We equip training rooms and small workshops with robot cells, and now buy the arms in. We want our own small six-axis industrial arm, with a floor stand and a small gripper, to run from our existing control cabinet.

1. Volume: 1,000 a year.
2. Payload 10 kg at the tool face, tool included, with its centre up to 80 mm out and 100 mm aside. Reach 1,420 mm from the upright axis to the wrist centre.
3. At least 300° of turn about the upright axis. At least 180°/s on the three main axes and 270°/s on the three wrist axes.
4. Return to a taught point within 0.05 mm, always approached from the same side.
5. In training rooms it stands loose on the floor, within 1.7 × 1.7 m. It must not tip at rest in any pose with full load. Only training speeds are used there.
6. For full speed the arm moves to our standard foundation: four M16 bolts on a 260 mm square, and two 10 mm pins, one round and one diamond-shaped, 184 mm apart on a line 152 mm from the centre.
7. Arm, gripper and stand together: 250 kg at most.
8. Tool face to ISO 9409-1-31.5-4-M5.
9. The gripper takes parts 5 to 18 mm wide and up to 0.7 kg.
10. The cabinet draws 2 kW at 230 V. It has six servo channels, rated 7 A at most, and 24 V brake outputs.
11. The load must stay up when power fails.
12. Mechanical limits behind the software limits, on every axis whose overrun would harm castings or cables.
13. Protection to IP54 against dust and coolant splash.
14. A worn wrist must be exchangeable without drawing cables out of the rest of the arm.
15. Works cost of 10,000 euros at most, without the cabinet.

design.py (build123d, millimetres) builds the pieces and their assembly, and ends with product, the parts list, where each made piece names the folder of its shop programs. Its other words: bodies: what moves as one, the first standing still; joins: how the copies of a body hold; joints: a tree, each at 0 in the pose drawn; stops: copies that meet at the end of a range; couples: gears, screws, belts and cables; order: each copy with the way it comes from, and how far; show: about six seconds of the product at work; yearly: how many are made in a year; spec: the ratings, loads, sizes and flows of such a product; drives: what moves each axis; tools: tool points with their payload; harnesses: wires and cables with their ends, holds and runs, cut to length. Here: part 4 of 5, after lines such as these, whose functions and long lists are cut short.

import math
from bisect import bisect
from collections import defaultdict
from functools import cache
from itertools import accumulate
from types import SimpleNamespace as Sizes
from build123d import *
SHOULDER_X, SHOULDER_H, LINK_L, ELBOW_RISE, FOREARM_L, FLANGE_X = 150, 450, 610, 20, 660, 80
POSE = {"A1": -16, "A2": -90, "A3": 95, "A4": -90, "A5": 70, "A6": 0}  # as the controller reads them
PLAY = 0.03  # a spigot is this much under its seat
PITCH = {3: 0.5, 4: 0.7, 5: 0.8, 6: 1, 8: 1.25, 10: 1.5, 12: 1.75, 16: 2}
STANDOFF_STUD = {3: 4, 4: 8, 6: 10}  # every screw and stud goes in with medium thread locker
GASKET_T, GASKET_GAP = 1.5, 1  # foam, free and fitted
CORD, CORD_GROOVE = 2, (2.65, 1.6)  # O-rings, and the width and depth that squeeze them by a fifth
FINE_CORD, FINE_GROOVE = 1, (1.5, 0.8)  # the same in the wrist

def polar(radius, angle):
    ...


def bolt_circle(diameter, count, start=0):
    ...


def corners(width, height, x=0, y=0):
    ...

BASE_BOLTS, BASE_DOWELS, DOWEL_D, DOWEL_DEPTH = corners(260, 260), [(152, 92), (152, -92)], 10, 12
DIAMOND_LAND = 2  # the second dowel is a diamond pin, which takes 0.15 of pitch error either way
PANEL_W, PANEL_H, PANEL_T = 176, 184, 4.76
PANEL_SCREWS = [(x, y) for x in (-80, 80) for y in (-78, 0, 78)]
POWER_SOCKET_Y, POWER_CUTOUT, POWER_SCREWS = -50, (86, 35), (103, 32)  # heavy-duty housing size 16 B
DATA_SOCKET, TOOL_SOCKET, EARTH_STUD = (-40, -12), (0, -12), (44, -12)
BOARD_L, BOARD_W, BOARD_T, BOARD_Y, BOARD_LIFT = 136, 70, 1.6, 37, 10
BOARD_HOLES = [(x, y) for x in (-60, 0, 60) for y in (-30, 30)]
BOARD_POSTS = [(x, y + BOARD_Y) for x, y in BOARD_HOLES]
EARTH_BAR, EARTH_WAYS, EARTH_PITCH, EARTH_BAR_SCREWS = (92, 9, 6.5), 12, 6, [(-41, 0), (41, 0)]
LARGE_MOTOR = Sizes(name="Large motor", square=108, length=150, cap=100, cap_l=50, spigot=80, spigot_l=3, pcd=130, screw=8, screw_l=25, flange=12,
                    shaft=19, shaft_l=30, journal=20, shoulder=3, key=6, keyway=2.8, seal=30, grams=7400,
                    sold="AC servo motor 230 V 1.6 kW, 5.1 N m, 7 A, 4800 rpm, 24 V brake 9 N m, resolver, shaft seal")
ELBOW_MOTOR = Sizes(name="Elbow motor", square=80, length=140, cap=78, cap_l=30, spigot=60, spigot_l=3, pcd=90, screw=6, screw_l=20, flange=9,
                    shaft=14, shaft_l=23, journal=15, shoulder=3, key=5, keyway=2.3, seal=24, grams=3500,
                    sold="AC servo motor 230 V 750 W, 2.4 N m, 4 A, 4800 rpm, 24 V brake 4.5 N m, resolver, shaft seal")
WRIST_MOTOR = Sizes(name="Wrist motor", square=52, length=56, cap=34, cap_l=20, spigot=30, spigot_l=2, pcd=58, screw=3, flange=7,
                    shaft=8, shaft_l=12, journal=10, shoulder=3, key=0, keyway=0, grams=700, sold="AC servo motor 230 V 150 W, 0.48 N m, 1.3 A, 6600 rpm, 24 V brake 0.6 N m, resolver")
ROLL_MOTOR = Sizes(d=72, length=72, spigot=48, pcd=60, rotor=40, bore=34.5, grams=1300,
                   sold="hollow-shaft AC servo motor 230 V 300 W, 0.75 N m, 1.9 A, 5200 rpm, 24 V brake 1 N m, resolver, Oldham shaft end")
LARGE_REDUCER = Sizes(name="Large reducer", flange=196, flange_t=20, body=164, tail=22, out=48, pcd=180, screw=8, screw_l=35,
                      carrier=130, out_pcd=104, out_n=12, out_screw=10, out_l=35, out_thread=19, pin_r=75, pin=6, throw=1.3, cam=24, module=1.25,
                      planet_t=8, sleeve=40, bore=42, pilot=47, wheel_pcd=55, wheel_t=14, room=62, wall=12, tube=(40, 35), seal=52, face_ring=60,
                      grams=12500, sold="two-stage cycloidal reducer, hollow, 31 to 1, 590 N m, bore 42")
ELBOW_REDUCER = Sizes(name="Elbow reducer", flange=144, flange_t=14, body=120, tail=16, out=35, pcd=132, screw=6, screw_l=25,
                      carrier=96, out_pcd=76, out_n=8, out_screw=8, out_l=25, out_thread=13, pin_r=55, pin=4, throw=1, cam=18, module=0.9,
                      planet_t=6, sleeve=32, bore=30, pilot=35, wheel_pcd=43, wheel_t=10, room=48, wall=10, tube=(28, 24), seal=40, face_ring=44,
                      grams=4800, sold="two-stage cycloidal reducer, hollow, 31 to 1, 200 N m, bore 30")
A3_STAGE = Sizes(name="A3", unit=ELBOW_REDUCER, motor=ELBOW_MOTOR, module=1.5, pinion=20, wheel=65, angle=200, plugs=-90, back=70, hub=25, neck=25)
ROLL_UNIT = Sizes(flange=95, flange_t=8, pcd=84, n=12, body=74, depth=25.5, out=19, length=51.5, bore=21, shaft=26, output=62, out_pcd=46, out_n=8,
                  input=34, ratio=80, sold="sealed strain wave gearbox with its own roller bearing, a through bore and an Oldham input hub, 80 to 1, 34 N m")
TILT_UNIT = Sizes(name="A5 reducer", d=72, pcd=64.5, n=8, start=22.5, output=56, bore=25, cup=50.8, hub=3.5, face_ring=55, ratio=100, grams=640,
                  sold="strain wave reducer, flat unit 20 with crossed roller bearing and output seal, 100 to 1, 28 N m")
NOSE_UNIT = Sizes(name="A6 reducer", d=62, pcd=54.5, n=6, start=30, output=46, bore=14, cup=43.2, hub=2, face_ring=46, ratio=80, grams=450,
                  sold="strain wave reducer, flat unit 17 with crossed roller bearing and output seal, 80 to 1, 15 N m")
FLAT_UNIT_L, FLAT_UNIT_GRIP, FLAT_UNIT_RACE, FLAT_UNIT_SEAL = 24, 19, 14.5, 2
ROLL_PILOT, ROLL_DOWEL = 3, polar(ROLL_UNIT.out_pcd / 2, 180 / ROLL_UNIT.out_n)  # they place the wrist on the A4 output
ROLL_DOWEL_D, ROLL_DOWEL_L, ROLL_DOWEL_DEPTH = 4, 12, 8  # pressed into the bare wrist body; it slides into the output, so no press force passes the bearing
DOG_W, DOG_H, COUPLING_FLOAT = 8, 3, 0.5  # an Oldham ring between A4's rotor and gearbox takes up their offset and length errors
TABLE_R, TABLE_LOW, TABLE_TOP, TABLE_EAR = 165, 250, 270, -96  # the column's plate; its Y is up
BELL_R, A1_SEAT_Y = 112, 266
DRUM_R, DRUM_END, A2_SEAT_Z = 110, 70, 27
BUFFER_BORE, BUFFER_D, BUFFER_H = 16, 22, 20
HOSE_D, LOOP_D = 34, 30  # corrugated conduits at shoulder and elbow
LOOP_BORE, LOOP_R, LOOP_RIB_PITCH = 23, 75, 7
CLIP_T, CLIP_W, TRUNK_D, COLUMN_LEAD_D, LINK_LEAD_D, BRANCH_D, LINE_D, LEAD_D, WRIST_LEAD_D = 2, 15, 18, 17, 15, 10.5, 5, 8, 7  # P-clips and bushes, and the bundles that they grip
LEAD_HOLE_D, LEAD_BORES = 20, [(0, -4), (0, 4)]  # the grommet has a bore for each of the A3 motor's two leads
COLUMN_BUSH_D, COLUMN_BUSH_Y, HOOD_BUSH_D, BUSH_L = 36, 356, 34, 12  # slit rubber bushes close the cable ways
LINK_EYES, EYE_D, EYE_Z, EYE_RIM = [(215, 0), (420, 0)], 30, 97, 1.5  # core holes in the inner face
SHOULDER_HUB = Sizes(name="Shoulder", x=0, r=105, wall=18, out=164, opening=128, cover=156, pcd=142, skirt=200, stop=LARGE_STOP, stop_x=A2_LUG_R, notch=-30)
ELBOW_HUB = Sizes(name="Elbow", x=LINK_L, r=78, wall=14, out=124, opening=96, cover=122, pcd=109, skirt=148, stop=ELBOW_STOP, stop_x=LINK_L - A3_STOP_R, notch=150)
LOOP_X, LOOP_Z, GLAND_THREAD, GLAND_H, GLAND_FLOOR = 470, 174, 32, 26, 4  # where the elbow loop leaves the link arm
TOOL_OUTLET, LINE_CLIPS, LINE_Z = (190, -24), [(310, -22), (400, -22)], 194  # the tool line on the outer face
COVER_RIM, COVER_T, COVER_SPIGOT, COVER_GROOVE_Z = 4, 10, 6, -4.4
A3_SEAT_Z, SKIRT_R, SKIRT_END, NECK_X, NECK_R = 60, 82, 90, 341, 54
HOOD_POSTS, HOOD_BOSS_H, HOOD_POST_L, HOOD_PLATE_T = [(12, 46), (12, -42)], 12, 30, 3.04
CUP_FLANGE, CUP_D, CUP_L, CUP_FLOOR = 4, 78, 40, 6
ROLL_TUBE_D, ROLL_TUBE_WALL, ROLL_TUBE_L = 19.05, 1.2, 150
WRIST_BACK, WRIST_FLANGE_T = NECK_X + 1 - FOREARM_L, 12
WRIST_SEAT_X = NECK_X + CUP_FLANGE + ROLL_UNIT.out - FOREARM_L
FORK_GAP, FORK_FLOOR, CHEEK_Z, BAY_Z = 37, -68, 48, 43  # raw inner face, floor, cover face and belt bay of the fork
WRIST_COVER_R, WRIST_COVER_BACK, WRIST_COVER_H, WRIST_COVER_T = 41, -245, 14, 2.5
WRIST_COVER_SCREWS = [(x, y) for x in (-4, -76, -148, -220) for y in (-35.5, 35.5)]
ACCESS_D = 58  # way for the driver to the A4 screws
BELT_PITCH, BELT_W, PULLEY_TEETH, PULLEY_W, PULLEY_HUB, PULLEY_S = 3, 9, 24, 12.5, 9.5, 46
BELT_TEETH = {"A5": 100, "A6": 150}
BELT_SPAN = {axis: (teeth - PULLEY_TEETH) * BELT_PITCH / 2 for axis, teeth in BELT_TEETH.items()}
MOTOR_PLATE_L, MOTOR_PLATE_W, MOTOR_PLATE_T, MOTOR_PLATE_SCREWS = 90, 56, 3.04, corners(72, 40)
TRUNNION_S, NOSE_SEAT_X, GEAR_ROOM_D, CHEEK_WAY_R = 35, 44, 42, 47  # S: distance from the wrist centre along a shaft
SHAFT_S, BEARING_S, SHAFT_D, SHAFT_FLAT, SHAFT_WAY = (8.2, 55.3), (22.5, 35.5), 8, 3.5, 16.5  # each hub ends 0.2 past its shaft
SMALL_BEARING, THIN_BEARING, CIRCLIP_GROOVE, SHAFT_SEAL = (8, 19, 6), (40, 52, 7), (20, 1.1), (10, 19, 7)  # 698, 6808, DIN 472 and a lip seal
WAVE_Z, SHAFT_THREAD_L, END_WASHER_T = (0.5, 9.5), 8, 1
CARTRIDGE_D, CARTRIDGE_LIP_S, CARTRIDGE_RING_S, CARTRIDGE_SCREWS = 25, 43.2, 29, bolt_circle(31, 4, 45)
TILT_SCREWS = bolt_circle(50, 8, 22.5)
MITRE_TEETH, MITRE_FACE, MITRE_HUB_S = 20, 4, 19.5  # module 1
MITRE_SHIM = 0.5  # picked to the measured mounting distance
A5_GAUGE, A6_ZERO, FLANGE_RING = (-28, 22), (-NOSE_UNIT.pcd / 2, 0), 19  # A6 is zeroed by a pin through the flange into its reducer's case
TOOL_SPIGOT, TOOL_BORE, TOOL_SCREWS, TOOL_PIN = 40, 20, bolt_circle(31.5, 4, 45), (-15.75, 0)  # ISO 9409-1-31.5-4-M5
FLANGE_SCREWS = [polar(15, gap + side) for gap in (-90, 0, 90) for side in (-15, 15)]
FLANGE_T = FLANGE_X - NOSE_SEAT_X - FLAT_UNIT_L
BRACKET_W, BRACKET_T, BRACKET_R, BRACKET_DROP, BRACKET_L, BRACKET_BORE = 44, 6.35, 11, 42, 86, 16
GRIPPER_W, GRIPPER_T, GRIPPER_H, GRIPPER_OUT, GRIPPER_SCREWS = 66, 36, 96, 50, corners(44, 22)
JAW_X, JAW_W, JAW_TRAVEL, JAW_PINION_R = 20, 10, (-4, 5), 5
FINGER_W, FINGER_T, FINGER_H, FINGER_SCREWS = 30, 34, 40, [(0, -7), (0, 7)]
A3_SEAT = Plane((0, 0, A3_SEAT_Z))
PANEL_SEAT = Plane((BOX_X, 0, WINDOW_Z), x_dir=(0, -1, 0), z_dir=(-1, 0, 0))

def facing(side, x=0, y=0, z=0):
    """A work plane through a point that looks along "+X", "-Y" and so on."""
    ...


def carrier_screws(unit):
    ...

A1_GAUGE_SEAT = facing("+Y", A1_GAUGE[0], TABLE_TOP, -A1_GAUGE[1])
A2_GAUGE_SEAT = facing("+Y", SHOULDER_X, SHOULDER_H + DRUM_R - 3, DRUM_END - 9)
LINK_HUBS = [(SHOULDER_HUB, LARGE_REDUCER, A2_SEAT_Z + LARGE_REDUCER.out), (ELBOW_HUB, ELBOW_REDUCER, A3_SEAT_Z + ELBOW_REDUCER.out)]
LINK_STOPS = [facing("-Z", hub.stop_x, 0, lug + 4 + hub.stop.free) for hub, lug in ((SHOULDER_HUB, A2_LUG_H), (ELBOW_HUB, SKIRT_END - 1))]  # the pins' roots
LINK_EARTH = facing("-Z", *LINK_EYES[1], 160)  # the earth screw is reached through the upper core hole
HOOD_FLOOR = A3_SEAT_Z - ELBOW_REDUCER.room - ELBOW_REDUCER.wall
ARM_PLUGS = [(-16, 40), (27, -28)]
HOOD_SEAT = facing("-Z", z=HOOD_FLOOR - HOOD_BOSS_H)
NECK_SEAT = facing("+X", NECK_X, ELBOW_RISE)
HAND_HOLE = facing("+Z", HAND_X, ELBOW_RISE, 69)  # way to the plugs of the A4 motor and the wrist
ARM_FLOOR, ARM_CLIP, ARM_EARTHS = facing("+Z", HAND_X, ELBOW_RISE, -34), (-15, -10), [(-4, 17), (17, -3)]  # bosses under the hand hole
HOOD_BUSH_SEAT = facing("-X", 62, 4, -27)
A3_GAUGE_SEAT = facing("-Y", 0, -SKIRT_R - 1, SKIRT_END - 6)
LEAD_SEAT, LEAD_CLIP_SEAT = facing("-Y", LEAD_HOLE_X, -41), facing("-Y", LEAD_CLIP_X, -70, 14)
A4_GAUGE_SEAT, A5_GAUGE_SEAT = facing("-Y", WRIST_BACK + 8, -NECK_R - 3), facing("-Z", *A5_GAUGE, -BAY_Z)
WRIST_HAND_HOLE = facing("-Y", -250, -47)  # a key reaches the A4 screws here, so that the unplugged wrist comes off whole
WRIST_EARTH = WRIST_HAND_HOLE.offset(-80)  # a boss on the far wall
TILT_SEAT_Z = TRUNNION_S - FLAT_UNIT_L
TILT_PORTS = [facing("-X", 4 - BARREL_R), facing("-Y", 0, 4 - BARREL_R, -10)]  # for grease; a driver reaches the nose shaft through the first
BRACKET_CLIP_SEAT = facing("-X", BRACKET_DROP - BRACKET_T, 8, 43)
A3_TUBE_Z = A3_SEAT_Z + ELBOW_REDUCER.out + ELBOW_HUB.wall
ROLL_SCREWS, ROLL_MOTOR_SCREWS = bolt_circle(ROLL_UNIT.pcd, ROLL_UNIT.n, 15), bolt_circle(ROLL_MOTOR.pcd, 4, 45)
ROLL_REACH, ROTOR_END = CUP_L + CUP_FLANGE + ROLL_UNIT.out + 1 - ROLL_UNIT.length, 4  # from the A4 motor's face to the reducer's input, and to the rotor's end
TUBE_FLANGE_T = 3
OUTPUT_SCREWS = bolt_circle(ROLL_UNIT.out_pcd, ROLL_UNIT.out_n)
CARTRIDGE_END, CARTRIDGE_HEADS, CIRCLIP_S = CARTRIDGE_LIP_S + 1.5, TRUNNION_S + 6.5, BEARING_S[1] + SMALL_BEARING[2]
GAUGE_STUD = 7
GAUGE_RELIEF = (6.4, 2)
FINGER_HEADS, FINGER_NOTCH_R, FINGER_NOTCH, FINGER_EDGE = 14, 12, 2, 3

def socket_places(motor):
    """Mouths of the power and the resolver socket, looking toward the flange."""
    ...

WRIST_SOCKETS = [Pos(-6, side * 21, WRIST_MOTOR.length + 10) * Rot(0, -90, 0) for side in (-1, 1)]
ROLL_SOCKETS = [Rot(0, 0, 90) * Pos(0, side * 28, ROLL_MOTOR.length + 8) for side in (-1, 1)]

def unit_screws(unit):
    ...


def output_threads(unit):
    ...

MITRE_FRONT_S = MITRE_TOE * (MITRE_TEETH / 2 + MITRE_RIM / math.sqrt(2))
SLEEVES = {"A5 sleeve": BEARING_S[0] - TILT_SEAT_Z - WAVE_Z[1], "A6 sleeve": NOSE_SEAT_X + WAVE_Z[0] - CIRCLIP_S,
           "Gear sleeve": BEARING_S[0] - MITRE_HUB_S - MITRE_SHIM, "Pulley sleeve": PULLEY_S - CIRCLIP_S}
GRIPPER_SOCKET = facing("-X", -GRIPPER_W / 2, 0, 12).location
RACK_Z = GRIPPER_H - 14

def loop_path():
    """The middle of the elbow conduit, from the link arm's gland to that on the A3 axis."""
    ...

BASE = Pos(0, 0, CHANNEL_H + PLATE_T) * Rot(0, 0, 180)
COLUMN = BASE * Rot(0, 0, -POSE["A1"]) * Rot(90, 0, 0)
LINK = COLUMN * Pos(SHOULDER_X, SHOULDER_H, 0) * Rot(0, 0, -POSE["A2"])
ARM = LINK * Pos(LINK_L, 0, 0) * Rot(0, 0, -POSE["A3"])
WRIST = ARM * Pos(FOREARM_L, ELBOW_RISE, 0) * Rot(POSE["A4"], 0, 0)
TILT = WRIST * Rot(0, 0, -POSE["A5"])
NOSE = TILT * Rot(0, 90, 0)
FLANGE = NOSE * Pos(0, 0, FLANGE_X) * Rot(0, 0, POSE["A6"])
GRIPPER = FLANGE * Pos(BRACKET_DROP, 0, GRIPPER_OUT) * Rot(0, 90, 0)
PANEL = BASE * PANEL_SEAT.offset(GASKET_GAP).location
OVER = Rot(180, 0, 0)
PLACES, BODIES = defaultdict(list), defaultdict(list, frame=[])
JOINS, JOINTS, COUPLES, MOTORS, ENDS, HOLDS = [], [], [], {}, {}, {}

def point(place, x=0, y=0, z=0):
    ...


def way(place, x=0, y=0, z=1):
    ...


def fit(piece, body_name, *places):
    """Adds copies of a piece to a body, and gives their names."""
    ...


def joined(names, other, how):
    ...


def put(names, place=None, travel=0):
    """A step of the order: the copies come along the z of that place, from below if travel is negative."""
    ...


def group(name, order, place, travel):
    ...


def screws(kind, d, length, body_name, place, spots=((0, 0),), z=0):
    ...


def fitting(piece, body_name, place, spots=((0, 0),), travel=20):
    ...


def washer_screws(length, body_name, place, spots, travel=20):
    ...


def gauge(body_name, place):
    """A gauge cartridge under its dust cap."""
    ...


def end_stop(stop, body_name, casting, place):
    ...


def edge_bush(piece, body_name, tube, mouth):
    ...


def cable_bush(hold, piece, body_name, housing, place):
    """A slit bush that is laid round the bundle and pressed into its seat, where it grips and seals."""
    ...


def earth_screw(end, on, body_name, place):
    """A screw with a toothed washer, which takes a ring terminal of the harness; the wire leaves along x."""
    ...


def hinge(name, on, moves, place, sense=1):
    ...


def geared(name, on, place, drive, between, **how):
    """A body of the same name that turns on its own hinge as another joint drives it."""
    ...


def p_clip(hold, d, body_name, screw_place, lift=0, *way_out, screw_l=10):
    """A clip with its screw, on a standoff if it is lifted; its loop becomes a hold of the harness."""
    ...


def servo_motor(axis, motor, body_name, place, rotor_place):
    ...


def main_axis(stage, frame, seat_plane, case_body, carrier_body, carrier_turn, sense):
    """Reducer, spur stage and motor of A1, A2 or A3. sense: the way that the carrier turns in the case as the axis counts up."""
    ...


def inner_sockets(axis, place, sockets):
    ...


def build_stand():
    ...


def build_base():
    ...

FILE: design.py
def build_link_arm():
    hub, unit, face = LINK_HUBS[0]
    tube = LINK * Pos(LINK_L, 0, A3_TUBE_Z) * OVER
    link = (put(fit("Link arm", "link arm", LINK)) + put(joined(fit("A3 cable tube", "link arm", tube), "Link arm-1", "press"), tube, 40)
            + edge_bush("A3 edge bush", "link arm", "A3 cable tube-1", tube * OVER) + edge_bush("A3 edge bush", "link arm", "A3 cable tube-1", tube * Pos(0, 0, A3_TUBE_Z - HOOD_FLOOR)))
    for (end, *_), plane in zip(LINK_HUBS, LINK_STOPS):
        link += end_stop(end.stop, "link arm", "Link arm-1", LINK * plane.location)
    return group("link arm", link, LINK, 70) + screws("Cap", unit.out_screw, unit.out_l, "link arm", LINK, carrier_screws(unit), face + hub.wall)


def build_roll_drive():
    neck = ARM * NECK_SEAT.location
    seat_place, motor_place = neck * Pos(0, 0, CUP_FLANGE), neck * Pos(0, 0, -CUP_L) * OVER
    MOTORS["A4"] = fit("A4 motor housing", "arm", motor_place) + fit("A4 motor rotor", "A4 rotor", motor_place)
    motor = (MOTORS["A4"] + fit("A4 motor stator", "arm", motor_place) + fit("A4 motor brake", "arm", motor_place) + fit("A4 motor resolver", "arm", motor_place)
             + fit("A4 motor bearing", "arm", motor_place * Pos(0, 0, 2), motor_place * Pos(0, 0, ROLL_MOTOR.length - 9)))
    inner_sockets("A4", motor_place, ROLL_SOCKETS)
    shaft, output = fit("A4 reducer input", "A4 rotor", seat_place), fit("A4 reducer output", "wrist", seat_place * Rot(0, 0, POSE["A4"]))
    geared("A4 rotor", "arm", motor_place * OVER, "A4", shaft + output, ratio=-ROLL_UNIT.ratio, unit=True)
    cartridge = (put(fit("Motor cup", "arm", neck)) + put(motor, motor_place, 30) + screws("Cap", 4, 12, "arm", neck, ROLL_MOTOR_SCREWS, CUP_FLOOR - CUP_L)
                 + fitting("Coupling ring", "A4 rotor", neck * Pos(0, 0, ROTOR_END + COUPLING_FLOAT - CUP_L), travel=50)
                 + put(fit("A4 reducer case", "arm", seat_place) + output + shaft, neck, 45))
    return group("A4 drive", cartridge, neck, 130) + screws("Cap", 3, 20, "arm", seat_place, ROLL_SCREWS, ROLL_UNIT.flange_t)


def build_arm():
    hub, unit, face = LINK_HUBS[1]
    seal, floor, lead = ARM * Pos(0, 0, A3_SEAT_Z - unit.room - 7), ARM * HOOD_SEAT.location, ARM * LEAD_SEAT.location
    inside, mouth = ARM * ARM_FLOOR.location, ARM * HOOD_BUSH_SEAT.location
    arm = (put(fit("Arm", "arm", ARM)) + put(joined(fit("A3 tube seal", "arm", seal), "Arm-1", "press"), seal, 100)
           + main_axis(A3_STAGE, ARM, A3_SEAT, "arm", "link arm", POSE["A3"], 1)
           + [{"put": cable_bush("hood bush", "Hood bush", "arm", "Arm-1", mouth), "path": [way(mouth, z=20), way(ARM, z=-70)]}]
           + earth_screw("arm earth", "Arm-1", "arm", inside * Pos(*ARM_EARTHS[0]) * Rot(0, 0, 190))
           + earth_screw("forearm earth", "Arm-1", "arm", inside * Pos(*ARM_EARTHS[1]) * Rot(0, 0, -60))
           + p_clip("forearm", WRIST_LEAD_D, "arm", inside * Pos(*ARM_CLIP) * Rot(0, 0, 90), 60, way(inside, -ARM_CLIP[0], 6 - ARM_CLIP[1], 0), way(inside, z=60))
           + put(joined(fit("Lead grommet", "arm", lead), "Arm-1", "press"), lead, 12) + p_clip("A3 lead", LEAD_D, "arm", ARM * LEAD_CLIP_SEAT.location * Rot(0, 0, 90))
           + fitting("Grease plug", "arm", floor, [(x, -y) for x, y in ARM_PLUGS], 50) + gauge("arm", ARM * A3_GAUGE_SEAT.location))
    return group("arm", arm, ARM, -110) + screws("Cap", unit.out_screw, unit.out_l, "link arm", LINK * Pos(LINK_L, 0), carrier_screws(unit), face + hub.wall)


def wrist_shaft(name, housing_body, place, cartridge=None):
    """A shaft with a bearing pressed on from each end; the outer rings slide into their seat. In a cartridge a lip seal between them keeps the grease from the belt."""
    shaft = fit("Wrist shaft", name, place)
    order = put(shaft)
    if cartridge:
        order += put(joined(fit("Shaft seal", housing_body, place * Pos(0, 0, BEARING_S[1]) * OVER), cartridge, "press"), place, 30)
    for s, travel in zip(BEARING_S, (-25, 25)):
        at = place * Pos(0, 0, s)
        order += put(joined(fit("Small bearing inner ring", name, at), shaft[0], "press") + fit("Small bearing outer ring", housing_body, at), place, travel)
    return group(name, order, place, 50) + fitting("Circlip", housing_body, place * Pos(0, 0, CIRCLIP_S))


def bearing_cartridge(body_name, place):
    groove = place * Pos(0, 0, CARTRIDGE_RING_S + FINE_GROOVE[0] / 2)
    return put(fit("Bearing cartridge", body_name, place)) + [{"put": fit(f"O-ring {CARTRIDGE_D - 2}x{FINE_CORD}", body_name, groove), "in_place": "opened"}]  # stretched on


def end_screw(body_name, hub_face, travel=15, *aside):
    """It clamps a hub against the shaft's shoulder, through sleeve and bearing where there are such."""
    return ([{"put": fit("End washer", body_name, hub_face), "path": [*aside, way(hub_face, z=travel)]}]
            + fitting("Button screw M4x8", body_name, hub_face * Pos(0, 0, END_WASHER_T), travel=travel))


def pulley(body_name, place, sleeve=True):
    order = fitting("Pulley sleeve", body_name, place * Pos(0, 0, CIRCLIP_S)) if sleeve else []
    return order + fitting("Pulley", body_name, place * Pos(0, 0, PULLEY_S)) + end_screw(body_name, place * Pos(0, 0, PULLEY_S + PULLEY_HUB))


def mitre_gear(body_name, place, *way_out):
    """Sleeve and shim set the gear's distance from the wrist centre."""
    stack = (("Gear sleeve", MITRE_HUB_S + MITRE_SHIM, 16), ("Gear shim", MITRE_HUB_S, 16), ("Mitre gear", 0, 12.5), ("End washer", MITRE_FRONT_S - END_WASHER_T, 6))
    return ([{"put": fit(piece, body_name, place * Pos(0, 0, s)), "path": [way(place, z=-off), *way_out]} for piece, s, off in stack]
            + fitting("Button screw M4x8", body_name, place * Pos(0, 0, MITRE_FRONT_S - END_WASHER_T) * OVER, travel=60))


def flat_reducer(unit, seat_place, output_body, output_place, input_body, input_place):
    parts = (fit(f"{unit.name} case", "tilt", seat_place) + fit(f"{unit.name} output", output_body, output_place) + fit(f"{unit.name} wave generator", input_body, input_place)
             + fit(f"{unit.name} seal", "tilt", seat_place * Pos(0, 0, FLAT_UNIT_GRIP) * OVER) + fit(f"{unit.name} O-ring", "tilt", seat_place * Pos(0, 0, FINE_GROOVE[1] - FINE_CORD / 2)))
    return put(parts, seat_place, 30) + screws("Cap", 3, 25, "tilt", seat_place, unit_screws(unit), FLAT_UNIT_GRIP)


def build_tilt_housing():
    shaft, a6, a5 = NOSE * Rot(0, 0, 180), Pos(0, 0, NOSE_SEAT_X), Pos(0, 0, TILT_SEAT_Z)
    return (put(fit("Tilt housing", "tilt", TILT)) + wrist_shaft("A6 input", "tilt", shaft) + mitre_gear("A6 input", shaft, way(TILT, z=50))
            + fitting("A6 sleeve", "A6 input", shaft * Pos(0, 0, CIRCLIP_S), travel=35)
            + flat_reducer(NOSE_UNIT, NOSE * a6, "flange", FLANGE * Pos(0, 0, -FLANGE_X) * a6, "A6 input", shaft * a6)
            + end_screw("A6 input", shaft * a6 * Pos(0, 0, WAVE_Z[1] + NOSE_UNIT.hub), 25)
            + fitting(f"O-ring {FLANGE_RING}x{FINE_CORD}", "flange", FLANGE * Pos(0, 0, FINE_CORD / 2 - FINE_GROOVE[1] - FLANGE_T))
            + fitting("Tool flange", "flange", FLANGE) + screws("Cap", 3, 12, "flange", FLANGE, FLANGE_SCREWS, -FLANGE_T / 2)
            + flat_reducer(TILT_UNIT, TILT * a5, "wrist", WRIST * a5, "A5 input", WRIST * a5)
            + [step for port in TILT_PORTS for step in fitting("Grease plug", "tilt", TILT * port.location)])


def build_belt_drive(axis, side, driven, driven_place):
    plate, shaft = side * Pos(-BELT_SPAN[axis], 0, BAY_Z), side * Pos(-BELT_SPAN[axis], 0, 0)
    place, rotor, driven_pulley = plate * OVER, f"{axis} rotor", pulley(driven, driven_place)
    drive = (put(servo_motor(axis, WRIST_MOTOR, "wrist", place, place)) + fitting("Motor plate", "wrist", plate)
             + screws("Cap", WRIST_MOTOR.screw, 10, "wrist", place, bolt_circle(WRIST_MOTOR.pcd, 4, 45), WRIST_MOTOR.flange) + pulley(rotor, shaft, sleeve=False))
    inner_sockets(axis, place, WRIST_SOCKETS)
    belt, count = fit(f"{axis} belt", "wrist", side * Pos(0, 0, PULLEY_S + PULLEY_W / 2)), len(PLACES["Pulley"])
    geared(rotor, "wrist", plate, driven, [f"Pulley-{count}", f"Pulley-{count - 1}"], belt=belt[0])
    # The endless belt passes no flange: with the motor slid in, it already lies round both pulleys as the driven one goes on its shaft
    return (group(f"{axis} motor", drive, plate, 90) + driven_pulley + [{"put": belt, "in_place": "wound"}]
            + washer_screws(12, "wrist", plate * Pos(0, 0, MOTOR_PLATE_T), MOTOR_PLATE_SCREWS))


def build_wrist():
    inner, floor = WRIST * facing("+X", WRIST_SEAT_X + WRIST_FLANGE_T).location, WRIST * facing("+X", FORK_FLOOR).location
    mouth, trunnion = inner * Pos(0, 0, TUBE_FLANGE_T), TILT * OVER
    cross, ring_place = trunnion * Rot(0, 0, 180 / MITRE_TEETH), trunnion * Pos(0, 0, CARTRIDGE_LIP_S - THIN_BEARING[2])
    tube = (put(fit("Tube flange", "wrist", inner)) + put(joined(fit("A4 cable tube", "wrist", mouth), "Tube flange-1", "glue"), inner, -20)
            + put(cable_bush("wrist", "Cable bush", "wrist", "A4 cable tube-1", mouth), inner, 15)
            + edge_bush("Edge bush", "wrist", "A4 cable tube-1", mouth * Pos(0, 0, -ROLL_TUBE_L) * OVER))
    dowel = fit("Wrist dowel", "wrist", PLACES["A4 reducer output"][0] * Pos(*ROLL_DOWEL, ROLL_UNIT.out + ROLL_DOWEL_DEPTH - ROLL_DOWEL_L))
    casting = put(fit("Wrist body", "wrist", WRIST)) + put(joined(dowel, "Wrist body-1", "press"), inner, -40)  # over an anvil that comes in through the fork's floor
    order = (group("dowelled wrist body", casting, inner, 40) + group("A4 cable tube", tube, inner, 480) + screws("Cap", 4, 25, "wrist", mouth, OUTPUT_SCREWS)
             + earth_screw("wrist earth", "Wrist body-1", "wrist", WRIST * WRIST_EARTH.location * Rot(0, 0, 30))
             + put(joined(fit("Wrist buffer", "wrist", floor), "Wrist body-1", "press"), floor, 15) + group("tilt housing", build_tilt_housing(), inner, 120))

    a5_side = (bearing_cartridge("wrist", WRIST) + wrist_shaft("A5 input", "wrist", WRIST, "Bearing cartridge-1")
               + fitting("A5 sleeve", "A5 input", WRIST * Pos(0, 0, TILT_SEAT_Z + WAVE_Z[1]), travel=-20))
    geared("A5 input", "wrist", WRIST * Pos(0, 0, BEARING_S[1]), "A5", ["A5 reducer wave generator-1", "A5 reducer case-1"], ratio=-TILT_UNIT.ratio - 1, unit=True)
    order += (group("A5 cartridge", a5_side, WRIST, 50) + screws("Cap", 3, 12, "wrist", WRIST, CARTRIDGE_SCREWS, CARTRIDGE_HEADS)
              + end_screw("A5 input", WRIST * Pos(0, 0, TILT_SEAT_Z + WAVE_Z[0] - TILT_UNIT.hub) * OVER, 70, way(TILT, -2, 0, -0.5))
              + screws("Cap", 3, 16, "wrist", WRIST, TILT_SCREWS, BAY_Z) + build_belt_drive("A5", WRIST, "A5 input", WRIST))

    a6_side = (bearing_cartridge("tilt", trunnion)
               + put(joined(fit("Fork bearing inner ring", "tilt", ring_place), "Bearing cartridge-2", "press")
                     + fit("Fork bearing outer ring", "wrist", ring_place), trunnion, -25)
               + wrist_shaft("A6 cross shaft", "tilt", cross, "Bearing cartridge-2") + mitre_gear("A6 cross shaft", cross))
    geared("A6 input", "tilt", NOSE * Pos(0, 0, BEARING_S[1]), "A6", ["A6 reducer wave generator-1", "A6 reducer output-1"], ratio=-NOSE_UNIT.ratio, unit=True)
    # The cross shaft also goes round with A5, which the A6 motor makes up for; the couples give only the part that turns A6
    geared("A6 cross shaft", "tilt", trunnion * Pos(0, 0, BEARING_S[1]), "A6 input", ["Mitre gear-2", "Mitre gear-1"], ratio=-1)
    return (order + group("A6 cartridge", a6_side, trunnion, 50) + screws("Cap", 3, 12, "tilt", trunnion, CARTRIDGE_SCREWS, CARTRIDGE_HEADS)
            + build_belt_drive("A6", WRIST * OVER, "A6 cross shaft", cross)
            + gauge("wrist", WRIST * A4_GAUGE_SEAT.location) + gauge("wrist", WRIST * A5_GAUGE_SEAT.location))


BOARD = PANEL * Pos(0, BOARD_Y, -BOARD_LIFT) * Rot(0, 180, 0)


def build_panel():
    face, back = PANEL * Pos(0, 0, PANEL_T), PANEL * Rot(0, 180, 0)
    earth = PANEL * Pos(*EARTH_STUD) * Rot(0, 180, 0)  # the screw's end is the stud for the cell's earth lead
    panel = (put(fit("Connector panel", "frame", PANEL)) + fitting("Motor socket", "frame", face * Pos(0, POWER_SOCKET_Y))
             + screws("Button", 4, 10, "frame", face, corners(*POWER_SCREWS, y=POWER_SOCKET_Y), 4)
             + fitting("Data inlet", "frame", face, [DATA_SOCKET]) + fitting("Tool inlet", "frame", face, [TOOL_SOCKET])
             + fitting("Socket nut", "frame", back, [(-x, y) for x, y in (DATA_SOCKET, TOOL_SOCKET)]) + screws("Cap", 6, 20, "frame", earth)
             + fitting("Toothed washer", "frame", face, [EARTH_STUD]) + fitting("Earth nut", "frame", face * Pos(0, 0, 0.7), [EARTH_STUD])
             + fitting("Standoff M3x10", "frame", back, BOARD_POSTS) + fitting("Resolver board", "frame", BOARD) + screws("Button", 3, 8, "frame", BOARD, BOARD_HOLES, BOARD_T))
    box = BASE * PANEL_SEAT.location
    return (fitting("Panel gasket", "frame", box) + fitting("Washer M5", "frame", box, PANEL_SCREWS) + group("panel", panel, PANEL, 40)
            + screws("Button", 5, 12, "frame", face, PANEL_SCREWS))


def gland(hold, piece, place):
    name = fit(piece, "link arm", place)
    HOLDS[hold] = {"by": name[0], "at": point(place, z=GLAND_H - 8), "along": way(place)}
    return put(name, place, 15)

def build_covers():
    floor, line = ARM * HOOD_SEAT.location, LINK * Pos(0, 0, LINE_Z)
    order = earth_screw("link earth", "Link arm-1", "link arm", LINK * LINK_EARTH.location * Rot(0, 0, 180))
    # Hub covers, glands and the elbow conduit are strung on the harness as it is drawn in, and only screwed down at these steps
    for hub, piece in ((SHOULDER_HUB, f"Conduit gland {HOSE_D}"), (ELBOW_HUB, "Open gland")):
        place = LINK * Pos(hub.x, 0, hub.out)
        seal = fit(f"O-ring {hub.opening - 4}x{CORD}", "link arm", place * Pos(0, 0, COVER_GROOVE_Z + CORD_GROOVE[0] / 2))
        cover = put(fit(f"{hub.name} cover", "link arm", place)) + [{"put": seal, "in_place": "opened"}]  # stretched over the spigot
        order += (group(f"{hub.name} cover", cover, place, 20) + screws("Button", 4, 10, "link arm", place, bolt_circle(hub.pcd, 6, 30), COVER_RIM)
                  + gland(hub.name.lower(), piece, place * Pos(0, 0, COVER_T)))
    posts, plate = [(x, -y) for x, y in HOOD_POSTS], HOOD_POST_L + HOOD_PLATE_T
    order += (gland("loop", f"Conduit gland {LOOP_D}", LINK * Pos(LOOP_X, 0, LOOP_Z))
              + put(joined(joined(fit("Elbow conduit", "link arm", LINK), f"Conduit gland {LOOP_D}-1", "snap"), "Open gland-1", "snap"), LINK, GLAND_H)
              + fitting("Round socket", "link arm", line, [TOOL_OUTLET])
              + put(joined(fit("Core plug", "link arm", *(LINK * Pos(x, y, EYE_Z) * OVER for x, y in LINK_EYES)), "Link arm-1", "press"), LINK, -15)
              + fitting(f"Standoff M4x{HOOD_POST_L}", "arm", floor, posts) + put(fit("Hood plate", "arm", ARM * Pos(0, 0, HOOD_SEAT.origin.Z - plate)), floor, 40)
              + screws("Button", 4, 10, "arm", floor, posts, plate) + fitting("Angled plug", "link arm", line * Pos(*TOOL_OUTLET, 4)))
    order += put(joined(fit("Access plug", "arm", ARM * HAND_HOLE.location), "Arm-1", "press"), ARM, 15)
    hand_hole = WRIST * WRIST_HAND_HOLE.location
    order += put(joined(fit("Access plug", "wrist", hand_hole), "Wrist body-1", "press"), hand_hole, 15)
    for side in (WRIST, WRIST * OVER):
        cheek = side * Pos(0, 0, CHEEK_Z)
        order += (fitting("Wrist gasket", "wrist", cheek) + fitting("Wrist cover", "wrist", cheek * Pos(0, 0, GASKET_GAP))
                  + screws("Cap", 3, 8, "wrist", cheek, WRIST_COVER_SCREWS, GASKET_GAP + WRIST_COVER_T))
    for k, spot in enumerate(LINE_CLIPS, 1):
        order += p_clip(f"line {k}", LINE_D, "link arm", line * Pos(*spot) * Rot(0, 0, 90))
    return order


def build_gripper():
    jaws = {"outer jaw": GRIPPER * Rot(0, 0, 180), "inner jaw": GRIPPER}
    MOTORS["grip"] = fit("Gripper housing", "flange", GRIPPER) + fit("Gripper rotor", "gripper rotor", GRIPPER)
    hand = put(MOTORS["grip"] + fit("Gripper spring", "flange", GRIPPER) + [fit("Gripper jaw", name, place)[0] for name, place in jaws.items()])
    for (name, place), joint in zip(jaws.items(), ("grip", "second jaw")):
        JOINTS.append({"name": joint, "type": "slide", "on": "flange", "moves": name, "at": point(place, JAW_X, 0, RACK_Z + 4), "axis": way(place, 1, 0, 0), "range": list(JAW_TRAVEL)})
        finger = place * Pos(JAW_X, 0, GRIPPER_H + 1)
        hand += fitting("Finger", name, finger) + washer_screws(20, name, finger * Pos(0, 0, FINGER_HEADS), FINGER_SCREWS, 30)
    geared("gripper rotor", "flange", GRIPPER * Pos(0, 0, RACK_Z - 3), "grip", ["Gripper rotor-1", "Gripper jaw-1"], ratio=-math.degrees(1 / JAW_PINION_R), unit=True)
    COUPLES.append({"follows": "second jaw", "drive": "gripper rotor", "between": ["Gripper jaw-2", "Gripper rotor-1"], "ratio": -math.radians(JAW_PINION_R), "unit": True})
    hand += (put(fit("Gripper bracket", "flange", FLANGE), GRIPPER, -10) + screws("Cap", 4, 12, "flange", GRIPPER * OVER, GRIPPER_SCREWS, BRACKET_T)
             + put(joined(fit("Flange dowel", "flange", FLANGE * Pos(*TOOL_PIN, -4)), "Gripper bracket-1", "press"), FLANGE, -10))
    return (fitting("Centring ring", "flange", FLANGE) + group("gripper", hand, FLANGE, 20)
            + screws("Cap", 5, 12, "flange", FLANGE, TOOL_SCREWS, BRACKET_T) + fitting("Gripper plug", "flange", GRIPPER * GRIPPER_SOCKET * Pos(0, 0, 7))
            + p_clip("tool", LINE_D, "flange", FLANGE * BRACKET_CLIP_SEAT.location * Rot(0, 0, 115), screw_l=8))


hinge("A1", "frame", "column", BASE * Pos(0, 0, A1_SEAT_Y - 30), -1)
hinge("A2", "column", "link arm", LINK * Pos(0, 0, A2_SEAT_Z + 30), -1)
hinge("A3", "link arm", "arm", ARM * Pos(0, 0, A3_SEAT_Z + 20), -1)
hinge("A4", "arm", "wrist", ARM * NECK_SEAT.location * Pos(0, 0, 14))
hinge("A5", "wrist", "tilt", WRIST, -1)
hinge("A6", "tilt", "flange", NOSE * Pos(0, 0, NOSE_SEAT_X + 15))
ORDER = build_stand() + build_base() + build_link_arm() + build_arm() + build_roll_drive() + build_wrist() + build_panel() + build_covers() + build_gripper()


def copies(piece, part):
    return [place * part for place in PLACES[piece]]


# ---------------------------------------------------------------- list of pieces
ORANGE, BLACK = "#f0641e paint", "black paint"
MILD_STEEL, GEAR_STEEL, IRON, CAST_ALLOY, BAR_ALLOY = "mild steel S235", "case-hardening steel 16MnCr5", "ductile iron", "aluminium A356", "aluminium 6061-T6"
TOUGH_STEEL = "structural steel S355"


def threads(male, d, start, end, spots=((0, 0),), pitch=0, place=Location()):
    return [{"male": male, "d": d, "pitch": pitch or PITCH[d], "from": point(place, x, y, start), "to": point(place, x, y, end)} for x, y in spots]


def gauge_threads(*seats):
    return [thread for plane in seats for thread in threads(False, 8, 0, -GAUGE_STUD, pitch=1, place=plane.location)]


def made(name, material, finish, **more):
    return {name: {"folder": name.lower().replace(" ", "_"), "material": material, "finish": finish, **more}}


def bought(name, sold, grams, finish="steel", material="steel", **more):
    return {name: {"bought": sold, "finish": finish, "material": material, "grams": round(grams, 1), **more}}


def motor_pieces(name, motor, housing_threads, rotor_threads, case=0.31):
    sold, grams = motor.sold, motor.grams
    return (bought(f"{name} housing", sold, case * grams, BLACK, "aluminium", threads=housing_threads) | bought(f"{name} rotor", sold, (0.48 - case) * grams, threads=rotor_threads)
            | bought(f"{name} stator", sold, 0.28 * grams, "copper") | bought(f"{name} brake", sold, 0.17 * grams, "blackened steel")
            | bought(f"{name} resolver", sold, 0.02 * grams, "brass") | bought(f"{name} bearing", sold, 0.015 * grams))


def piece_list():
    pieces = {}
    for names, material, finish in (
            (["Stand rail", "Stand leg", "Stand tie", "Stand web", "Mounting plate", "Connector panel", "Hood plate"], MILD_STEEL, BLACK), (["Base"], IRON, BLACK),
            (["Link arm", "Tilt housing"], CAST_ALLOY, ORANGE), (["Shoulder cover", "Elbow cover"], BAR_ALLOY, ORANGE),
            (["Wrist cover"], "ABS", "#f0641e plastic"), (["Panel gasket", "Wrist gasket"], "foam", "black rubber"), (["Resolver board"], "FR4", "green plastic"),
            ([f"A{n} {gear}" for n in (1, 2, 3) for gear in ("pinion", "wheel")], GEAR_STEEL, "steel"),
            (["A1 cable tube", "A3 cable tube", "Bearing cartridge", "Centring ring"], "steel C45", "blackened steel"), (["Tool flange"], "steel C45", "nickel"),
            (["Wrist shaft"], "alloy steel 42CrMo4", "blackened steel"), (["Stop pin", "Elbow stop pin"], TOUGH_STEEL, "blackened steel"),
            (["Motor cup", "Tube flange", "A4 cable tube"], BAR_ALLOY, "aluminium"), (["Motor plate", "Cable holder"], MILD_STEEL, "zinc steel"),
            (["Gripper bracket"], TOUGH_STEEL, "zinc steel"), (["Finger", "Coupling ring"], "acetal (POM)", "white plastic"),
            (["Wrist buffer"], "rubber PU", "#f0641e plastic")):
        for name in names:
            pieces |= made(name, material, finish)
    pieces |= made("Column", IRON, ORANGE, threads=gauge_threads(A1_GAUGE_SEAT, A2_GAUGE_SEAT)) | made("Arm", CAST_ALLOY, ORANGE, threads=gauge_threads(A3_GAUGE_SEAT))
    pieces |= made("Wrist body", CAST_ALLOY, ORANGE, threads=gauge_threads(A4_GAUGE_SEAT, A5_GAUGE_SEAT))
    pieces |= made("Gauge cartridge", "stainless steel 303", "stainless steel", threads=threads(True, 8, -GAUGE_RELIEF[1], -GAUGE_STUD, pitch=1))

    for motor in (LARGE_MOTOR, ELBOW_MOTOR):
        sockets = [thread for place in socket_places(motor) for thread in threads(True, 17, 0, -10, pitch=1, place=place)]
        pieces |= motor_pieces(motor.name, motor, sockets, threads(False, 5, -motor.shaft_l, 14 - motor.shaft_l))
        pieces |= bought(f"{motor.name} seal", motor.sold, motor.seal / 12, "black rubber", "rubber FKM")
    pieces |= motor_pieces(WRIST_MOTOR.name, WRIST_MOTOR, [], threads(False, 4, -WRIST_MOTOR.shaft_l, SHAFT_THREAD_L - WRIST_MOTOR.shaft_l))
    pieces |= motor_pieces("A4 motor", ROLL_MOTOR, threads(False, 4, 0, 8, ROLL_MOTOR_SCREWS), [], 0.22)
    for unit in (LARGE_REDUCER, ELBOW_REDUCER):
        name, sold, grams = unit.name, unit.sold, unit.grams
        pieces |= (bought(f"{name} case", sold, 0.27 * grams, "blackened steel") | bought(f"{name} disc", sold, 0.08 * grams) | bought(f"{name} crank", sold, 0.02 * grams)
                   | bought(f"{name} carrier", sold, 0.39 * grams, threads=threads(False, unit.out_screw, unit.out, unit.out - unit.out_thread, carrier_screws(unit)))
                   | bought(f"{name} sleeve", sold, 0.035 * grams, threads=threads(False, 4, -unit.sleeve, 8 - unit.sleeve, bolt_circle(unit.wheel_pcd, 6)))
                   | bought(f"{name} bearing", sold, 0.03 * grams) | bought(f"{name} seal", sold, 0.004 * grams, "black rubber", "rubber NBR")
                   | bought(f"{name} O-ring", sold, 2, "black rubber", "rubber NBR"))
    unit = ROLL_UNIT
    pieces |= (bought("A4 reducer case", unit.sold, 860) | bought("A4 reducer output", unit.sold, 340, threads=threads(False, 4, unit.out, unit.out - 12, OUTPUT_SCREWS))
               | bought("A4 reducer input", unit.sold, 140))
    for unit in (TILT_UNIT, NOSE_UNIT):
        pieces |= (bought(f"{unit.name} case", unit.sold, 0.47 * unit.grams) | bought(f"{unit.name} wave generator", unit.sold, 0.18 * unit.grams)
                   | bought(f"{unit.name} output", unit.sold, 0.35 * unit.grams, threads=threads(False, 3, FLAT_UNIT_L, FLAT_UNIT_L - 9, output_threads(unit)))
                   | bought(f"{unit.name} seal", unit.sold, 0.4, "black rubber", "rubber NBR") | bought(f"{unit.name} O-ring", unit.sold, 0.2, "black rubber", "rubber NBR"))
    for axis, teeth in BELT_TEETH.items():
        pieces |= bought(f"{axis} belt", f"timing belt HTD {teeth * BELT_PITCH}-3M-{BELT_W}", 0.07 * teeth, "black rubber", "rubber CR")
    pieces |= bought("Pulley", "steel timing pulley HTD 3M, 24 teeth, bore 8 with a flat", 31, "blackened steel")
    pieces |= bought("Mitre gear", "mitre bevel gear, module 1, 20 teeth, bore 8 with a flat, hardened", 15)
    pieces |= bought("Circlip", "internal circlip DIN 472 19x1", 0.8, "blackened steel", "spring steel", flexible=True)
    for part in ("inner ring", "outer ring"):
        pieces |= {f"Small bearing {part}": {"bought": "BEARING 698"}} | bought(f"Fork bearing {part}", "thin section ball bearing 6808-2RS C3, 40x52x7", 16)

    hand = "electric parallel gripper 24 V 0.6 A, 140 N, gear motor with rack and pinion, closing spring of 20 to 26 N at each jaw"
    pieces |= (bought("Gripper housing", hand, 480, BLACK, "aluminium", threads=threads(False, 4, 0, 9, GRIPPER_SCREWS) + threads(True, 8, 1, 7, pitch=1, place=GRIPPER_SOCKET))
               | bought("Gripper rotor", hand, 110) | bought("Gripper spring", hand, 10, "blackened steel", "spring steel")
               | bought("Gripper jaw", hand, 32, threads=threads(False, 4, GRIPPER_H + 1, GRIPPER_H - 7, FINGER_SCREWS, place=Pos(JAW_X, 0, 0))))

    for name in PLACES:
        kind, size = name.rsplit(" ", 1) if " " in name else (name, "")
        if kind in ("Cap screw", "Button screw"):
            pieces[name] = {"bought": f"{'ISO4762' if kind == 'Cap screw' else 'ISO7380'} {size}", "finish": "zinc steel"}
        elif kind == "Standoff":
            d, length = map(int, size[1:].split("x"))
            pieces |= bought(name, f"hexagon standoff {size}, male and female", d * d * length / 50, "zinc steel",
                             threads=threads(True, d, 0, -STANDOFF_STUD[d]) + threads(False, d, length, length - 2 * d - 1))
        elif kind == "P-clip":
            pieces |= bought(name, f"rubber-lined P-clip DIN 3016, {size} x {CLIP_W}", 5 + int(size) / 2, BLACK)
        elif kind == "O-ring":
            bore, cord = map(int, size.split("x"))
            pieces |= bought(name, f"O-ring {size}", bore * cord * cord / 320, "black rubber", "rubber NBR")
    for name, d, insert in ((f"Conduit gland {HOSE_D}", HOSE_D, "swivel and slit cable seal"), (f"Conduit gland {LOOP_D}", LOOP_D, "slit cable seal"), ("Open gland", LOOP_D, "open bore")):
        pieces |= bought(name, f"conduit gland M32 x 1.5 for {d} mm corrugated conduit, with {insert}", 30, "black plastic", "PA6", threads=threads(True, GLAND_THREAD, 0, -10, pitch=1.5))
    for name, length in SLEEVES.items():
        pieces |= bought(name, f"distance sleeve 8.1 x 11 x {length:g}", length / 3)
    for name, poles in (("Data inlet", 8), ("Tool inlet", 4)):
        pieces |= bought(name, f"circular panel plug M12, male, {poles} poles", 22, "nickel", "brass", threads=threads(True, 16, 0, -15, pitch=1.5))
    standard = {"Base bolt": "ISO4017 M16x35", "Base washer": "ISO7089 M16", "Base dowel": f"ISO2338 10x{2 * DOWEL_DEPTH}", "Flange dowel": "ISO2338 5x10",
                "Wrist dowel": f"ISO2338 {ROLL_DOWEL_D}x{ROLL_DOWEL_L}", "Earth nut": "ISO4032 M6", "Washer M4": "ISO7089 M4", "Washer M5": "ISO7089 M5"}
    return (pieces | {name: {"bought": sold} for name, sold in standard.items()}
            | bought("A1 tube seal", "radial shaft seal DIN 3760 A 40x52x7", 12, "black rubber", "rubber NBR")
            | bought("A3 tube seal", "radial shaft seal DIN 3760 A 28x40x7", 9, "black rubber", "rubber NBR")
            | bought("Grease plug", "screw plug DIN 908 M10x1", 7, "#e8401e paint", threads=threads(True, 10, 0, -8, pitch=1))
            | bought("Toothed washer", "toothed lock washer DIN 6798 A 6.4", 0.4, "zinc steel")
            | bought("End washer", "large washer ISO 7093, 4.3 x 12 x 1", 0.8) | bought("Gear shim", f"shim ring DIN 988 8x14x{MITRE_SHIM}", 0.4)
            | bought("Shaft seal", "radial shaft seal 10x19x7", 2, "black rubber", "rubber NBR") | bought("Gauge cap", "push-on dust cap for 10 mm", 0.2, "black plastic", "TPE")
            | bought("Buffer", f"polyurethane sleeve {BUFFER_BORE} x {BUFFER_D} x {BUFFER_H}, 92 Shore A", 4.5, "black rubber", "TPU")
            | bought("Diamond pin", f"diamond locating pin, shank {DOWEL_D} m6, head {DOWEL_D - PLAY} with lands of {DIAMOND_LAND}, hardened", 12)
            | bought("Earth bar", f"brass earth terminal bar, {EARTH_WAYS} ways to 6 mm2", 42, "brass", "brass")
            | bought("Elbow conduit", f"corrugated conduit, bore {LOOP_BORE}, {LOOP_D} across, cut to {loop_path().length:.0f}", 45, "black plastic", "PA6")
            | bought("Core plug", f"sealing plug for a {EYE_D} mm hole", 3, "black rubber", "TPE") | bought("Access plug", f"barbed knock-in plug for a {ACCESS_D} mm hole", 9, "#f0641e plastic", "PA6")
            | bought("Edge bush", "insulating end bush for 3/4 in tube", 1, "white plastic", "PA6")
            | bought("A1 edge bush", "insulating end bush for 40 mm tube", 2, "white plastic", "PA6") | bought("A3 edge bush", "insulating end bush for 28 mm tube", 1.3, "white plastic", "PA6")
            | bought("Lead grommet", f"sealing grommet, hole {LEAD_HOLE_D}, two bores of {LEAD_D // 2}", 3, "black rubber", "rubber EPDM")
            | bought("Cable bush", f"slit rubber cable bush, bore {WRIST_LEAD_D}", 3, "black rubber", "rubber EPDM")
            | bought("Column bush", f"slit sealing bush for several cables, hole {COLUMN_BUSH_D}, bundle {TRUNK_D}", 20, "black rubber", "rubber EPDM")
            | bought("Hood bush", f"slit sealing bush for several cables, hole {HOOD_BUSH_D}, bundle {BRANCH_D}", 14, "black rubber", "rubber EPDM")
            | bought("Motor plug", "circular cable plug M17, 630 V 14 A, with a coded insert", 60, "nickel", "zinc", threads=threads(False, 17, 0, -10, pitch=1))
            | bought("Gripper plug", "circular cable plug M8, 4 poles", 8, "black plastic", "PA6", threads=threads(False, 8, 0, -6, pitch=1))
            | bought("Angled plug", "angled circular cable plug M12, 4 poles", 15, "black plastic", "PA6", threads=threads(True, 12, 0, -8, pitch=1))
            | bought("Round socket", "circular panel socket M12, 4 poles, 4 A, whose wired insert snaps into the screwed shell", 20, "nickel", "brass", threads=threads(True, 16, 0, -15, pitch=1.5) + threads(False, 12, 4, -5, pitch=1))
            | bought("Socket nut", "lock nut M16 x 1.5 for a panel socket", 3, "nickel", "brass", threads=threads(False, 16, 0, 4, pitch=1.5))
            | bought("Motor socket", "heavy-duty bulkhead socket, size 16 B, male insert, 40 poles, 500 V 16 A", 240, "grey paint", "aluminium"))


# ---------------------------------------------------------------- wiring
# Supply, all from the controller's cabinet, whose stop circuit cuts the drives and lets the brakes close:
#   six drive channels, 3 x 230 V, 7 A for A1 and A2, 4 A for A3, 1.9 A for A4, 1.3 A for A5 and A6: motor socket, to each motor's power plug
#   six brake outputs, 24 V, 0.3 to 0.8 A: motor socket, to pins 5 and 6 of the same plugs
#   24 V 0.4 A and RS-422 for the resolver board: data inlet, to J1; J2 to J7 reach resolver and winding sensor of each motor by twisted pairs
#   24 V 0.6 A and two signals for the gripper: tool inlet, to the socket on the link arm, and on by the grey tool line
#   earth: the motor socket's leading frame contact and the stud beside it, by 2.5 mm2 to the earth bar, and from there a wire of its own to each motor
#   and to screws in base, column, link arm and arm; another goes on from the arm to the wrist. No earth passes a pole of the socket's insert.
# Mains fuses and the current limit of each channel are in the cabinet; the board has its own fuse.
# Motors and brakes have loose, greased PTFE wires, which bear the joints' twist. A slack polyester braid keeps them from chafing inside the castings; outside they lie in closed sleeves or conduit.
# Every signal is screened. The resolver cables of A3 to A6 lose their jackets in the link arm, and pass elbow and wrist as twisted pairs
# in a loose copper braid each, which is listed as a ninth wire. The screens end on pin 9 at the board; those under jackets are not listed
# Hot melt blocks the gaps between the wires where a sealing bush or gland grips them.
# Clips and bushes are closed with each axis in the middle of its range, so that the cables twist equally both ways.
MOTOR_LEADS = {"A1": (1, 7, 0.8), "A2": (1, 7, 0.8), "A3": (0.5, 4, 0.5), "A4": (0.5, 1.9, 0.4), "A5": (0.5, 1.3, 0.3), "A6": (0.5, 1.3, 0.3)}  # mm2, and amps of motor and brake
MOTOR_CORES = [("{}_U", "black"), ("{}_V", "brown"), ("{}_W", "grey"), ("PE", "green-yellow"), ("{}_BRAKE+", "red"), ("{}_BRAKE-", "blue")]
RESOLVER_CORES = [("EXC{}", "white"), ("GND", "brown"), ("SIN{}", "green"), ("GND", "yellow"), ("COS{}", "grey"), ("GND", "pink"), ("TEMP{}", "blue"), ("GND", "red")]
TOOL_CORES = [("TOOL_24V", "brown", 0.6), ("TOOL_OPEN", "white", 0.05), ("TOOL_0V", "blue", 0.6), ("TOOL_CLOSE", "black", 0.05)]
DATA_CORES = [("+24V", "white", 0.4), ("GND", "brown", 0.4), ("IN_A", "green", 0.05), ("IN_B", "yellow", 0.05), ("OUT_A", "grey", 0.05), ("OUT_B", "pink", 0.05)]
EARTH_WIRE, MAIN_EARTH_WIRE, SCREEN = "1.5 mm2 PTFE flex green-yellow", "2.5 mm2 flex green-yellow", "0.5 mm2 flex grey"
RESOLVER_CABLE_D, TOOL_CABLE_D, COLUMN_AXES, WRIST_AXES = 4.6, 4.4, ("A1", "A2"), ("A5", "A6")
WRIST_PLUGS = {"power": (184, "Micro-Fit 2x6"), "resolver": (202, "Micro-Fit 2x9")}  # each serves A5 and A6, and fits nothing else in the arm
SERVICE_LOOP = 235  # the leads behind the connector panel let it come 100 off its seat


def breakout(frame, at, along):
    return {"at": point(frame, *at), "along": way(frame, *along)}


def beyond(hold, distance, toward):
    """A breakout on the axis of a hold."""
    at, along = (Vector(HOLDS[hold][key]) for key in ("at", "along"))
    return {"at": [round(v, 2) for v in at + along * math.copysign(distance, along.dot(Vector(toward)))], "along": HOLDS[hold]["along"]}


def through(frame, *spots):
    return [point(frame, *spot) for spot in spots]


def covered(cover, *via):
    return {"via": list(via), "cover": cover}


def solder_cups(piece, poles):
    place = PLACES[piece][0] * Pos(0, 0, -15)
    pins = {str(k): point(place, x, y) for k, (x, y) in enumerate(bolt_circle(6, poles, 45), 1)}
    return {"on": f"{piece}-1", "by": "solder", "at": point(place), "out": way(place, z=-1), "pins": pins}


def earth_bar(*ways):
    place = PLACES["Earth bar"][0] * Pos(0, -EARTH_BAR[1] / 2, EARTH_BAR[2] / 2)
    spots = [EARTH_PITCH * ((EARTH_WAYS + 1) / 2 - k) for k in ways]
    return {"on": "Earth bar-1", "by": "ferrule", "at": point(place, sum(spots) / len(spots)), "out": way(place, 0, -1, 0),
            "pins": {str(k): point(place, x) for k, x in zip(ways, spots)}}


def earth_frame(side):
    """One of the two terminals of the motor socket's earth frame."""
    return {"on": "Motor socket-1", "by": "ferrule", "at": point(PANEL, side * 36, POWER_SOCKET_Y, PANEL_T - 14), "out": way(PANEL, z=-1)}


def wrist_plugs(other, side):
    """One half of the plug pairs under the arm's hand hole, where the wrist parts from the arm."""
    return {f"{name} joint": {"by": kind, "body": "arm", "at": point(ARM, x, 28, 38), "out": way(ARM, 0, side, 0), "row": way(ARM), "mates": f"{other}.{name} joint",
                              "fitted_in_place": True} for name, (x, kind) in WRIST_PLUGS.items()}


def motor_ends(axes):
    return {f"{axis} {end}": ENDS[f"{axis} {end}"] | {"fitted_in_place": True} for axis in axes for end in ("power", "resolver")}


def far_end(axis, kind):
    """The plug at which a lead of the arm harness ends, and the count of pins before its own."""
    poles = len(MOTOR_CORES) if kind == "power" else len(RESOLVER_CORES) + 1
    return (f"{kind} joint", poles * WRIST_AXES.index(axis)) if axis in WRIST_AXES else (f"{axis} {kind}", 0)


def motor_wires(axis, start, end, earth=None):
    """start, end: a plug and the count of pins before this lead's. earth: where the earth wire starts, if not in that plug."""
    mm2, amps, brake = MOTOR_LEADS[axis]
    return [[net.format(axis), earth if earth and net == "PE" else f"{start[0]}.{start[1] + pin}", f"{end[0]}.{end[1] + pin}",
             f"{'AWG24' if 'BRAKE' in net else f'{mm2} mm2'} PTFE flex 600 V {colour}", load]
            for pin, ((net, colour), load) in enumerate(zip(MOTOR_CORES, (amps, amps, amps, 0, brake, brake)), 1)]


def resolver_cable(axis, start, end):
    return {"kind": "8x0.08 screened twisted-pair PTFE robot cable", "d": RESOLVER_CABLE_D, "from": start, "to": end[0],
            "cores": [[net.format(axis[1]), str(pin), str(end[1] + pin), colour, 0.05] for pin, (net, colour) in enumerate(RESOLVER_CORES, 1)]}


def resolver_wires(axis, start, end):
    sizes = [(net.format(axis[1]), f"AWG28 PTFE flex {colour}", 0.05) for net, colour in RESOLVER_CORES] + [("EARTH", SCREEN, 0)]
    return [[net, f"{start[0]}.{start[1] + pin}", f"{end[0]}.{end[1] + pin}", size, amps] for pin, (net, size, amps) in enumerate(sizes, 1)]


def tool_cable(kind, d, start, end):
    return {"kind": kind, "d": d, "from": start, "to": end, "cores": [[net, str(pin), str(pin), colour, amps] for pin, (net, colour, amps) in enumerate(TOOL_CORES, 1)]}


def main_harness():
    insert = PANEL * Pos(0, POWER_SOCKET_Y, PANEL_T - 14)
    poles = {str(4 * i + j + 1): point(insert, 6 * i - 27, 6 * j - 9) for i in range(10) for j in range(4)}
    earths = ("column earth", "link earth", "arm earth")
    ends = (motor_ends(("A1", "A2", "A3", "A4")) | wrist_plugs("Wrist harness", 1) | {name: ENDS[name] for name in earths}
            | {f"{axis} input": {"board": "Resolver board-1", "ref": f"J{k + 2}"} for k, axis in enumerate(MOTOR_LEADS)}
            | {"motors": {"on": "Motor socket-1", "by": "spring", "at": point(insert), "out": way(insert, z=-1), "pins": poles},
               "tool in": solder_cups("Tool inlet", 4), "tool out": solder_cups("Round socket", 4), "bar": earth_bar(*range(1, 11)), "socket earth": earth_frame(-1),
               "jackets": {"by": "strip", "body": "link arm", **breakout(LINK, (LOOP_X - 50, 0, 128), (1, 0, 0))}})
    holds = {name: HOLDS[name] for name in ("base", "column bush", "column", "hose start", "hose end", "hood bush")} | {
        "foot": beyond("base", 20, way(BASE, 0, 1, 0)), "A2 fork": beyond("column bush", 16, way(BASE)), "A1 fork": beyond("column", 20, way(COLUMN, z=-1)),
        "link fork": breakout(LINK, (LOOP_X - 90, 0, 128), (1, 0, 0)), "arm fork": beyond("hood bush", 26, way(ARM, 1, 0, 0)),
        "shoulder": beyond("shoulder", 0, way(LINK)),  # the conduit's end turns in the swivel gland, and the cables twist along the conduit
        "loop": HOLDS["loop"] | {"at": point(LINK, LOOP_X, 0, LOOP_Z - 3)}}  # from this gland's seal the wires lie loose in conduit and tube as far as the hood bush
    round_front = [(x, TABLE_TOP + HOSE_D / 2 + 5, z) for x, z in (polar(143, angle) for angle in (-80, -50, -20, 10))]
    base_loop = through(BASE, (-58, -82, 126), (0, -104, 122), (66, -84, 108), (104, -36, 80), (94, 12, 44), (48, 14, 28), (6, 2, 65), (0, 0, 130), (0, 0, 205), (0, 0, 325))
    elbow_loop = through(LINK, *(loop_path() @ (k / 10) for k in range(1, 11))) + through(ARM, (0, 0, 100), (-2, 0, 20), (12, 1, -19))
    runs = [[end, SERVICE_LOOP + more, *through(BASE, *spots), "foot"] for end, more, *spots in (
        ("socket earth", 15, (-160, 42, 40), (-115, 75, 45), (-85, 55, 105)), ("tool in", 0, (-155, 12, 88), (-125, 66, 78), (-88, 55, 112)),
        *((f"{axis} input", 0, (-152, 20 * k - 38, 124), (-128, 45 + 7 * k, 126 - 10 * k), (-88, 48, 126 - 4 * k)) for k, axis in enumerate(MOTOR_LEADS)))]
    runs += [covered("braid", "motors", SERVICE_LOOP + 10, *through(BASE, (-160, 10, 50), (-125, 60, 50), (-88, 55, 105)), "foot"),
             ["bar", 115, *through(BASE, (-92, 8, 148), (-100, 44, 142)), "foot"],
             covered("braid", "foot", 20, "base", 760, *base_loop, "column bush"), covered("sleeve", "column bush", 16, "A2 fork", 82, "column", 20, "A1 fork"),
             covered("sleeve", "A2 fork", 150, "A2 power"), ["A2 fork", 160, "A2 resolver"], ["A1 fork", 110, *through(COLUMN, (-7, 378, -118)), "column earth"],
             covered("sleeve", "A1 fork", 195, *through(COLUMN, (-22, 392, -128), (-54, 366, -108)), "A1 power"),
             ["A1 fork", 185, *through(COLUMN, (-30, 400, -122), (-74, 378, -100)), "A1 resolver"],
             covered("sleeve", "A1 fork", 285, *through(COLUMN, (-22, 402, -140), (-84, 374, -152), (-118, 330, -140)), "hose start"),
             covered("conduit 25", "hose start", 425, *through(COLUMN, *round_front), "hose end"),
             covered("conduit 25", "hose end", 415, *through(COLUMN, (68, 292, 185), (76, 322, 252), (116, 395, 278), (146, 445, 238)), "shoulder"),
             covered("braid", "shoulder", 455, *through(LINK, (4, -2, 152), (44, -22, 126), (132, -44, 134), (300, -6, 134)), "link fork"),
             ["link fork", 40, "jackets"], covered("braid", "jackets", 78, "loop", 612, *elbow_loop, "hood bush", 26, "arm fork"),
             ["link fork", 330, *through(LINK, (LOOP_X - 52, -20, 138), (380, -30, 146), (220, -24, 150)), "tool out"],
             ["link fork", 145, *through(LINK, (420, 22, 128), (400, 34, 138), (382, 12, 150)), "link earth"],
             covered("twisted", "arm fork", 150, "A4 power"), covered("braid", "arm fork", 140, "A4 resolver"), ["arm fork", 75, "arm earth"],
             *(covered("braid", "arm fork", x - 10, *through(ARM, (140, 24, -22), (x - 12, 52, -12), (x, 62, 18)), f"{name} joint") for name, (x, _) in WRIST_PLUGS.items())]
    grommet, clip = PLACES["Lead grommet"][0], HOLDS["A3 lead"]  # the clip grips both leads side by side
    for kind, (x, y), length in zip(("power", "resolver"), LEAD_BORES, (164, 195)):
        side = math.copysign(LEAD_D / 4, y)
        holds |= {f"{kind} seal": {"by": "Lead grommet-1", "at": point(grommet, x, y, -2), "along": way(grommet)},
                  f"{kind} clip": clip | {"at": point(Pos(*clip["at"]), *way(ARM, z=side))}}
        runs.append(covered("sleeve", "arm fork", 112, *through(ARM, (130, 6, y - 18), (166, -12, y - 3)), f"{kind} seal", 116, *through(ARM, (150, -74, y)), f"{kind} clip",
                            length, *through(ARM, (4, -95, y - 4)), f"A3 {kind}"))
    wires = [["PE", f"bar.{k}", f"{end}.1", EARTH_WIRE, 0] for k, end in enumerate(earths, 7)] + [["PE", "bar.10", "socket earth.1", MAIN_EARTH_WIRE, 0]]
    cables = [tool_cable("4x0.14 screened robot cable", TOOL_CABLE_D, "tool in", "tool out")]
    for k, axis in enumerate(MOTOR_LEADS):
        plug, stripped = far_end(axis, "resolver"), ("jackets", 9 * (k - len(COLUMN_AXES)))
        wires += motor_wires(axis, ("motors", 6 * k), far_end(axis, "power"), f"bar.{k + 1}") + ([] if axis in COLUMN_AXES else resolver_wires(axis, stripped, plug))
        cables.append(resolver_cable(axis, f"{axis} input", plug if axis in COLUMN_AXES else stripped))
    return {"name": "Arm harness", "after": "A6 belt-1", "ends": ends, "holds": holds, "runs": runs, "wires": wires, "cables": cables}
